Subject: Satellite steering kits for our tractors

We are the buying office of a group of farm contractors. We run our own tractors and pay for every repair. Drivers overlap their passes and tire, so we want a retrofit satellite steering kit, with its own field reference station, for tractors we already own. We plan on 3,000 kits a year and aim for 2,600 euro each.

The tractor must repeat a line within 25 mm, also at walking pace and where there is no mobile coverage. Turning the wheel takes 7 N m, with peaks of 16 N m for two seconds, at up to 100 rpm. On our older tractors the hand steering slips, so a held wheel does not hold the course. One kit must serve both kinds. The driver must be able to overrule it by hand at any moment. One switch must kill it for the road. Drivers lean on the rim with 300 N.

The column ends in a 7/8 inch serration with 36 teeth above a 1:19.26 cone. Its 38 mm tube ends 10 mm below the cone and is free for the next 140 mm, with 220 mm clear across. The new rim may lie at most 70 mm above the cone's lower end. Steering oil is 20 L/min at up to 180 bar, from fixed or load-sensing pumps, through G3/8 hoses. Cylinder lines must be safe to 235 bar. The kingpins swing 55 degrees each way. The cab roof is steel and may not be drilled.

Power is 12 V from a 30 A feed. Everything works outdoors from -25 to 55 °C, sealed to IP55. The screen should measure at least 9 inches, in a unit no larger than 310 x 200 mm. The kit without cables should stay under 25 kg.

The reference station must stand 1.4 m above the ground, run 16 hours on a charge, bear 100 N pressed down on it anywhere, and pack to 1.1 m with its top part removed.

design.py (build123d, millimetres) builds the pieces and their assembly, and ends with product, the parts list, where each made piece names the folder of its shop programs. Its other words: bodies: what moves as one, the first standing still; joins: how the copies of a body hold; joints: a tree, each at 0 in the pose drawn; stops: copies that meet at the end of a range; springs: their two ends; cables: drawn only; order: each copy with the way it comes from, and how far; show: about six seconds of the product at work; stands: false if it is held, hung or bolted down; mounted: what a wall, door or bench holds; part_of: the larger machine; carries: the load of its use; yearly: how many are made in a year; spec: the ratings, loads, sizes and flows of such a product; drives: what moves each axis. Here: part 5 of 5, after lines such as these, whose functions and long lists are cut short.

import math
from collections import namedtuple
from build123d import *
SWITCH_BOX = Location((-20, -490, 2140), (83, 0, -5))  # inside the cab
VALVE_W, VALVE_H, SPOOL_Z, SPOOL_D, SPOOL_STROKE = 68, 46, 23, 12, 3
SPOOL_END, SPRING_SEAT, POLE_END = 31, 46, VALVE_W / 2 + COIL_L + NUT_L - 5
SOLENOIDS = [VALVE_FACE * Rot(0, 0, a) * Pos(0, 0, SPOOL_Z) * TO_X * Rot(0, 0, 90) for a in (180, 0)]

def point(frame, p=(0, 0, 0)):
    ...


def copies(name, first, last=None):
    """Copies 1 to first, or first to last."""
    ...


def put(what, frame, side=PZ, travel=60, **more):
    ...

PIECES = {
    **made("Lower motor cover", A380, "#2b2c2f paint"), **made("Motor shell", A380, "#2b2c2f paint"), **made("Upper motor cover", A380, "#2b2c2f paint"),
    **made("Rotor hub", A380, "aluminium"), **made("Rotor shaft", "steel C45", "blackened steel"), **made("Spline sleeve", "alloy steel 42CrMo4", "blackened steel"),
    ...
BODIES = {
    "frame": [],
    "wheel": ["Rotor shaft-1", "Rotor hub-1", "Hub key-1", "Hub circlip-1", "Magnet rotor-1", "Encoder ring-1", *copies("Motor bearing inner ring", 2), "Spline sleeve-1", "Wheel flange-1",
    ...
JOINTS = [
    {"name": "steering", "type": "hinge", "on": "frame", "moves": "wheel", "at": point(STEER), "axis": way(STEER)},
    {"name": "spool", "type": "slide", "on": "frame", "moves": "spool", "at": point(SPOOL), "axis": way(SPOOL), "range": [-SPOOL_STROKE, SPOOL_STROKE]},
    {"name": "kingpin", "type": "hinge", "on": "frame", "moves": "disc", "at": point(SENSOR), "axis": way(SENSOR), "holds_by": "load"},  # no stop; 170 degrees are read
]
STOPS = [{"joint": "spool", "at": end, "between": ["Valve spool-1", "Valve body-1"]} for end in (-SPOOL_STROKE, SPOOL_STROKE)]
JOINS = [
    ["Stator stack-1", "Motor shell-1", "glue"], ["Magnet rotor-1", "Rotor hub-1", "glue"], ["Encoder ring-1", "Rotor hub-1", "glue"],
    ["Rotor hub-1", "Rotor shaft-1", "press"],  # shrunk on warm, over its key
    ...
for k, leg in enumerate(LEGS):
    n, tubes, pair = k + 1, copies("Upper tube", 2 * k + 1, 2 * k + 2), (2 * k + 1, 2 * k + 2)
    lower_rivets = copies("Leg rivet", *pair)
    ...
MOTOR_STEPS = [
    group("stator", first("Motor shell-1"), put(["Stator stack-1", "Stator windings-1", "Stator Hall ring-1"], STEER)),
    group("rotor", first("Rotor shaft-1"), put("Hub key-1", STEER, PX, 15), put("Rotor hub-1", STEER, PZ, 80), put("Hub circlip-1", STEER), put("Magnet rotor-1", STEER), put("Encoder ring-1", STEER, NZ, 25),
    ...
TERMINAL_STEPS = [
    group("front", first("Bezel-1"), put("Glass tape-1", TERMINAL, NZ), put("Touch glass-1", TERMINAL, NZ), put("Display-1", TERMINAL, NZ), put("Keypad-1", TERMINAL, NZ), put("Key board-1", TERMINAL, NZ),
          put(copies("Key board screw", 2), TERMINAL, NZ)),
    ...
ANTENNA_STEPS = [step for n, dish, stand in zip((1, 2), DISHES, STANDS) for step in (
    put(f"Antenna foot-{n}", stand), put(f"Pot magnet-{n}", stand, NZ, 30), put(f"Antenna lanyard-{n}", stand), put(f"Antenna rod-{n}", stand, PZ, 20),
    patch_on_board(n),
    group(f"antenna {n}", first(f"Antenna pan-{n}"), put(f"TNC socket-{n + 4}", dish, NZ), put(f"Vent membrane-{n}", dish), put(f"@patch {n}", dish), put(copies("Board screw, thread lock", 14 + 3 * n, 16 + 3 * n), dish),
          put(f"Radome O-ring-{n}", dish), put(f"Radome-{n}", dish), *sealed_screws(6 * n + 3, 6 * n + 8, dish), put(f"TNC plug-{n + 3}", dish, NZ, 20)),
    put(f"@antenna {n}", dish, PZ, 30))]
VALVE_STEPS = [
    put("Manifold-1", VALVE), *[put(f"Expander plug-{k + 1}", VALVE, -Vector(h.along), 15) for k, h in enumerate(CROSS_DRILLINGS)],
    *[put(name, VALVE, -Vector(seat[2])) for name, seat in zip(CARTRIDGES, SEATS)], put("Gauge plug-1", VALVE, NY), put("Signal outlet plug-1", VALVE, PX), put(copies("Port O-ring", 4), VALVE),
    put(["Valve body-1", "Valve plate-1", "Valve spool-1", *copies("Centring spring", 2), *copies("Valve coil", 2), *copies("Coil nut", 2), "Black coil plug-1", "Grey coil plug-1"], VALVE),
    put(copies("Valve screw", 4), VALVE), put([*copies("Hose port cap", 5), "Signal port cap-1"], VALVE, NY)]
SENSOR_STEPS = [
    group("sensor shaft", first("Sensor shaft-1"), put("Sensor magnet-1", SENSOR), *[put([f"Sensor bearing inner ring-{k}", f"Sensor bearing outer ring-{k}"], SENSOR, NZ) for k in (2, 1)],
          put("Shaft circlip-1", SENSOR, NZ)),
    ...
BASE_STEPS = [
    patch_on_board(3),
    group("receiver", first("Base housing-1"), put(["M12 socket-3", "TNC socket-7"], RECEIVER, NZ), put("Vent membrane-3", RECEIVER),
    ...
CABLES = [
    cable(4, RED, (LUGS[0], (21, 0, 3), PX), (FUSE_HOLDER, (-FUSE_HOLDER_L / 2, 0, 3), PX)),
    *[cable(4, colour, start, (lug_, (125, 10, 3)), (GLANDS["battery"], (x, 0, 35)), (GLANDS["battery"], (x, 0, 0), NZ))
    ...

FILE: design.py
product = {
    "name": "Autosteer kit for a farm tractor",
    "yearly": 3000,
    "part_of": "farm tractor",
    "stands": False,
    # The tractor holds these at its column, cab pillar, seat, roof, lamp or mirror brackets, bonnet, axle, dashboard and battery.
    "mounted": [*copies("Column saddle", 2), "Mount base-1", *copies("Pot magnet", 2), *copies("Antenna lanyard", 2), "Antenna pan-2", "Terminal aerial-1", "Attitude sensor-1", "Seat switch-1", "Manifold-1", "Sensor arm-1", "Master switch box-1",
                "Main fuse holder-1", *copies("Battery lug", 2), *copies("Leg point", 3)],
    "pieces": PIECES,
    "bodies": BODIES,
    "joins": JOINS,
    "joints": JOINTS,
    "stops": STOPS,
    "springs": [{"copy": f"Centring spring-{k + 1}", "from": ["frame", point(side, (0, 0, SPRING_SEAT))], "to": ["spool", point(side, (0, 0, SPOOL_END))]} for k, side in enumerate(SOLENOIDS)],
    "drives": [{"joint": "steering", "by": ["Stator stack-1", "Magnet rotor-1"], "rated": 7, "peak": 16, "speed": 600, "brake": False},
               {"joint": "spool", "by": ["Valve body-1", "Valve spool-1"], "rated": 60, "peak": 80, "speed": 100, "brake": False}],
    "cables": CABLES,
    # Some inner leads have a loop, so that they are plugged in while their case stands open.
    "order": [*MOTOR_STEPS, *TERMINAL_STEPS, *ANTENNA_STEPS, *VALVE_STEPS, *SENSOR_STEPS, *BASE_STEPS, put(["Master switch box-1", "Main fuse holder-1", *copies("Battery lug", 2)], SWITCH_BOX)],
    "carries": [{"on": ["Base housing-1"], "newtons": 100}],
    "show": [{"move": {"steering": 450, "spool": SPOOL_STROKE, "kingpin": 45}, "seconds": 1.6}, {"move": {"steering": -450, "spool": -SPOOL_STROKE, "kingpin": -45}, "seconds": 2.8},
             {"move": {"steering": 0, "spool": 0, "kingpin": 0}, "seconds": 1.6}],
    "spec": {"grams": 19000,
             "volts": 12, "ip": 55, "use": "vehicle, outdoor", "celsius": [-25, 55],
             "loads": [{"joint": "steering", "newton_metres": 16}, {"in": "Manifold-1", "bar": 235}]},
}
